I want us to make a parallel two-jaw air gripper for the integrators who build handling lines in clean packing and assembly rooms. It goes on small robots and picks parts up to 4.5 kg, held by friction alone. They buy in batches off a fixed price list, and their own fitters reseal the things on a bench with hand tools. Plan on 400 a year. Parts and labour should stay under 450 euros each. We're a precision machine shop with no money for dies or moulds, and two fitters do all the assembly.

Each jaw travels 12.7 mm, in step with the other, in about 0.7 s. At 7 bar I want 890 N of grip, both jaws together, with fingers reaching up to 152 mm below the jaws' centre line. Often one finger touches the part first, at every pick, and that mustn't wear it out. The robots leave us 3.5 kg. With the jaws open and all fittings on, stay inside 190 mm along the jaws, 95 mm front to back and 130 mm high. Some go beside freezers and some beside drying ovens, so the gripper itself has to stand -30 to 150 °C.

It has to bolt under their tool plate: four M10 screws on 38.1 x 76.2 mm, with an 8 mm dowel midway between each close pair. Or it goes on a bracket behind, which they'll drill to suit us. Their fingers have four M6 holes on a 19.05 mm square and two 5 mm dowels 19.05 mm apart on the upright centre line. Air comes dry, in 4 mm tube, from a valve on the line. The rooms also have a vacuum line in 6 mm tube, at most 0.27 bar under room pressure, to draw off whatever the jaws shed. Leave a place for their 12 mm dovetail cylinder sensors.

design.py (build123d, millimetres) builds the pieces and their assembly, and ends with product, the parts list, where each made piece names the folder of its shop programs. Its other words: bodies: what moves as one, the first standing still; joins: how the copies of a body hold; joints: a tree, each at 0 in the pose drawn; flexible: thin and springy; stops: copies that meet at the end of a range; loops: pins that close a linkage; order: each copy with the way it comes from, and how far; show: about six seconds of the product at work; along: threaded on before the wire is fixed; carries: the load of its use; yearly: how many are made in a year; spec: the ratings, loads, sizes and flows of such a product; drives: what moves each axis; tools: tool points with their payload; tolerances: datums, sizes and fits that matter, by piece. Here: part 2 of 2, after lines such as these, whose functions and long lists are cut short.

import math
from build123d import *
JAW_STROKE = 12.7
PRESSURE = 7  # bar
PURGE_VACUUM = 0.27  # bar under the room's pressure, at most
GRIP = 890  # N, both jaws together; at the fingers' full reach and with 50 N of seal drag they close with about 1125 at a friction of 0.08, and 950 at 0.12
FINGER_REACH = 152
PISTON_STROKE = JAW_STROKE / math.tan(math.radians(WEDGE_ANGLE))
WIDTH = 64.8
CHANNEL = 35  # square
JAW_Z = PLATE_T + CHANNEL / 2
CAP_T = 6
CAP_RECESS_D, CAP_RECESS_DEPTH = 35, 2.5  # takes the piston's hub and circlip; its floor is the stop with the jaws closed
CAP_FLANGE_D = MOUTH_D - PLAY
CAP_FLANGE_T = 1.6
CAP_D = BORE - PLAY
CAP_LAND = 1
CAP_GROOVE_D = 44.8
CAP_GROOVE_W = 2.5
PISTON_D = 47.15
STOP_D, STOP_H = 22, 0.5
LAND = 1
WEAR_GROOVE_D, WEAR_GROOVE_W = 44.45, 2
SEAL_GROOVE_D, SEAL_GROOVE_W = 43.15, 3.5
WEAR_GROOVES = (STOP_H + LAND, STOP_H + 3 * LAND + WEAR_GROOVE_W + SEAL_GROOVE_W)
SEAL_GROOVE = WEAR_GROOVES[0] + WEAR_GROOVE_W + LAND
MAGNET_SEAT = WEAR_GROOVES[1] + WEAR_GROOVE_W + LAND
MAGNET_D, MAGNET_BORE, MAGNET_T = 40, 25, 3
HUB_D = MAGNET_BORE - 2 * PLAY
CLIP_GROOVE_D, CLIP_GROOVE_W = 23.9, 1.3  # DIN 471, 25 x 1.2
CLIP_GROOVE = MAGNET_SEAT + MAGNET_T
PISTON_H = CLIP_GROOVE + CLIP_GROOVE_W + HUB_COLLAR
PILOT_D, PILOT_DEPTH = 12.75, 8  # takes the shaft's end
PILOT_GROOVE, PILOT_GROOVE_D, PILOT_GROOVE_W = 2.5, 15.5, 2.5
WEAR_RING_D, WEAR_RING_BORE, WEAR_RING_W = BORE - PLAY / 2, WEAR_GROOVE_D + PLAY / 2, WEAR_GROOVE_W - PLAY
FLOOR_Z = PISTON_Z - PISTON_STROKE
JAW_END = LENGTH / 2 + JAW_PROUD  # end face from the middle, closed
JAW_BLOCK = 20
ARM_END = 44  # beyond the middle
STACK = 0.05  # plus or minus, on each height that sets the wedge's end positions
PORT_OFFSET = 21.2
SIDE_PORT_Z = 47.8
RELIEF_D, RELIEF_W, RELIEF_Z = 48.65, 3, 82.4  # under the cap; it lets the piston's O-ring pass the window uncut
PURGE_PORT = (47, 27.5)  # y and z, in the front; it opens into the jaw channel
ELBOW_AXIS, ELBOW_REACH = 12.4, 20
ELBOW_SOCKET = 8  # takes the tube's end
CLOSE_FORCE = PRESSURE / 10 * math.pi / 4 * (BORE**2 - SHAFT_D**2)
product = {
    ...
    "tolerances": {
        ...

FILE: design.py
        "Piston": {"general": "ISO 2768-fH", "datums": [[PILOT_D / 2 - 1, 0, PILOT_DEPTH], [PILOT_D / 2, 0, PILOT_DEPTH - 1]], "features": [
            {"at": [PILOT_D / 2, 0, PILOT_DEPTH - 1], "size": "H8"},
            {"at": [PILOT_GROOVE_D / 2, 0, PILOT_GROOVE + PILOT_GROOVE_W / 2], "size": "H9", "ra": 1.6},
            {"at": [PISTON_D / 2, 0, SEAL_GROOVE - LAND / 2], "size": "h9"},
            *[{"at": [WEAR_GROOVE_D / 2, 0, z + WEAR_GROOVE_W / 2], "size": "h8", "position": 0.03} for z in WEAR_GROOVES],
            {"at": [SEAL_GROOVE_D / 2, 0, SEAL_GROOVE + SEAL_GROOVE_W / 2], "size": "h8", "position": 0.03, "ra": 0.8},
            {"at": [HUB_D / 2, 0, MAGNET_SEAT + MAGNET_T / 2], "size": "h9"},
            {"at": [CLIP_GROOVE_D / 2, 0, CLIP_GROOVE + CLIP_GROOVE_W / 2], "size": "h11"},
            *[{"at": [STOP_D / 2 - 1, 0, z], "place": STACK} for z in (0, PISTON_H)]]},
        "Wear ring": {"general": "ISO 2768-fH", "features": [
            {"at": [-WEAR_RING_D / 2, 0, WEAR_RING_W / 2], "size": "h9"},
            {"at": [-WEAR_RING_BORE / 2, 0, WEAR_RING_W / 2], "size": "H9"}]},
        "Cap": {"general": "ISO 2768-fH", "datums": [[CAP_D / 2, 0, CAP_LAND + CAP_GROOVE_W + 0.4]], "features": [
            {"at": [CAP_D / 2, 0, CAP_LAND + CAP_GROOVE_W + 0.4], "size": "h8"},
            {"at": [CAP_FLANGE_D / 2, 0, CAP_T - CAP_FLANGE_T / 2], "size": "h8"},
            {"at": [CAP_GROOVE_D / 2, 0, CAP_LAND + CAP_GROOVE_W / 2], "size": "h8", "ra": 1.6},
            {"at": [CAP_RECESS_D / 4, 0, CAP_RECESS_DEPTH], "place": STACK}]},
    },
    "spec": {
        "grams": 2795,
        "celsius": [-30, 150],  # of the gripper itself
        "work": [{"drive": "piston", "by": "fluid", "out": jaw_body, "travel": JAW_STROKE, "newtons": GRIP / 2, "rated": math.floor(CLOSE_FORCE)} for jaw_body in ("jaw 1", "jaw 2")],
        "loads": [{"in": "Body-1", "bar": PRESSURE}, *[
            {"on": copy, "newtons": GRIP / 2, "way": [0, side, 0], "at": [0, side * JAW_END, JAW_Z - FINGER_REACH]} for copy, side in (("Jaw-1", -1), ("Jaw-2", 1))]],
        "mates": [["Threaded insert-1", "M10"], ["Jaw-1", "M6"], ["Jaw-2", "M6"]],
        "flows": [
            {"of": "air", "bar": PRESSURE, "in": [WIDTH / 2 + ELBOW_AXIS, -PORT_OFFSET, SIDE_PORT_Z + ELBOW_REACH - ELBOW_SOCKET / 2], "out": [0, -(MAGNET_D + RELIEF_D) / 4, RELIEF_Z], "bore": 2},
            {"of": "air", "bar": PRESSURE, "in": [WIDTH / 2 + ELBOW_AXIS, PORT_OFFSET, SIDE_PORT_Z + ELBOW_REACH - ELBOW_SOCKET / 2], "out": [0, STOP_D / 2, FLOOR_Z + PISTON_STROKE / 2], "bore": 2},
            {"of": "air", "bar": PURGE_VACUUM, "in": [-CHANNEL / 4, (JAW_BLOCK - JAW_END - ARM_END) / 2, JAW_Z], "out": [WIDTH / 2 + ELBOW_AXIS, PURGE_PORT[0], PURGE_PORT[1] + ELBOW_REACH - ELBOW_SOCKET / 2], "bore": 1.5},
        ],
    },
}
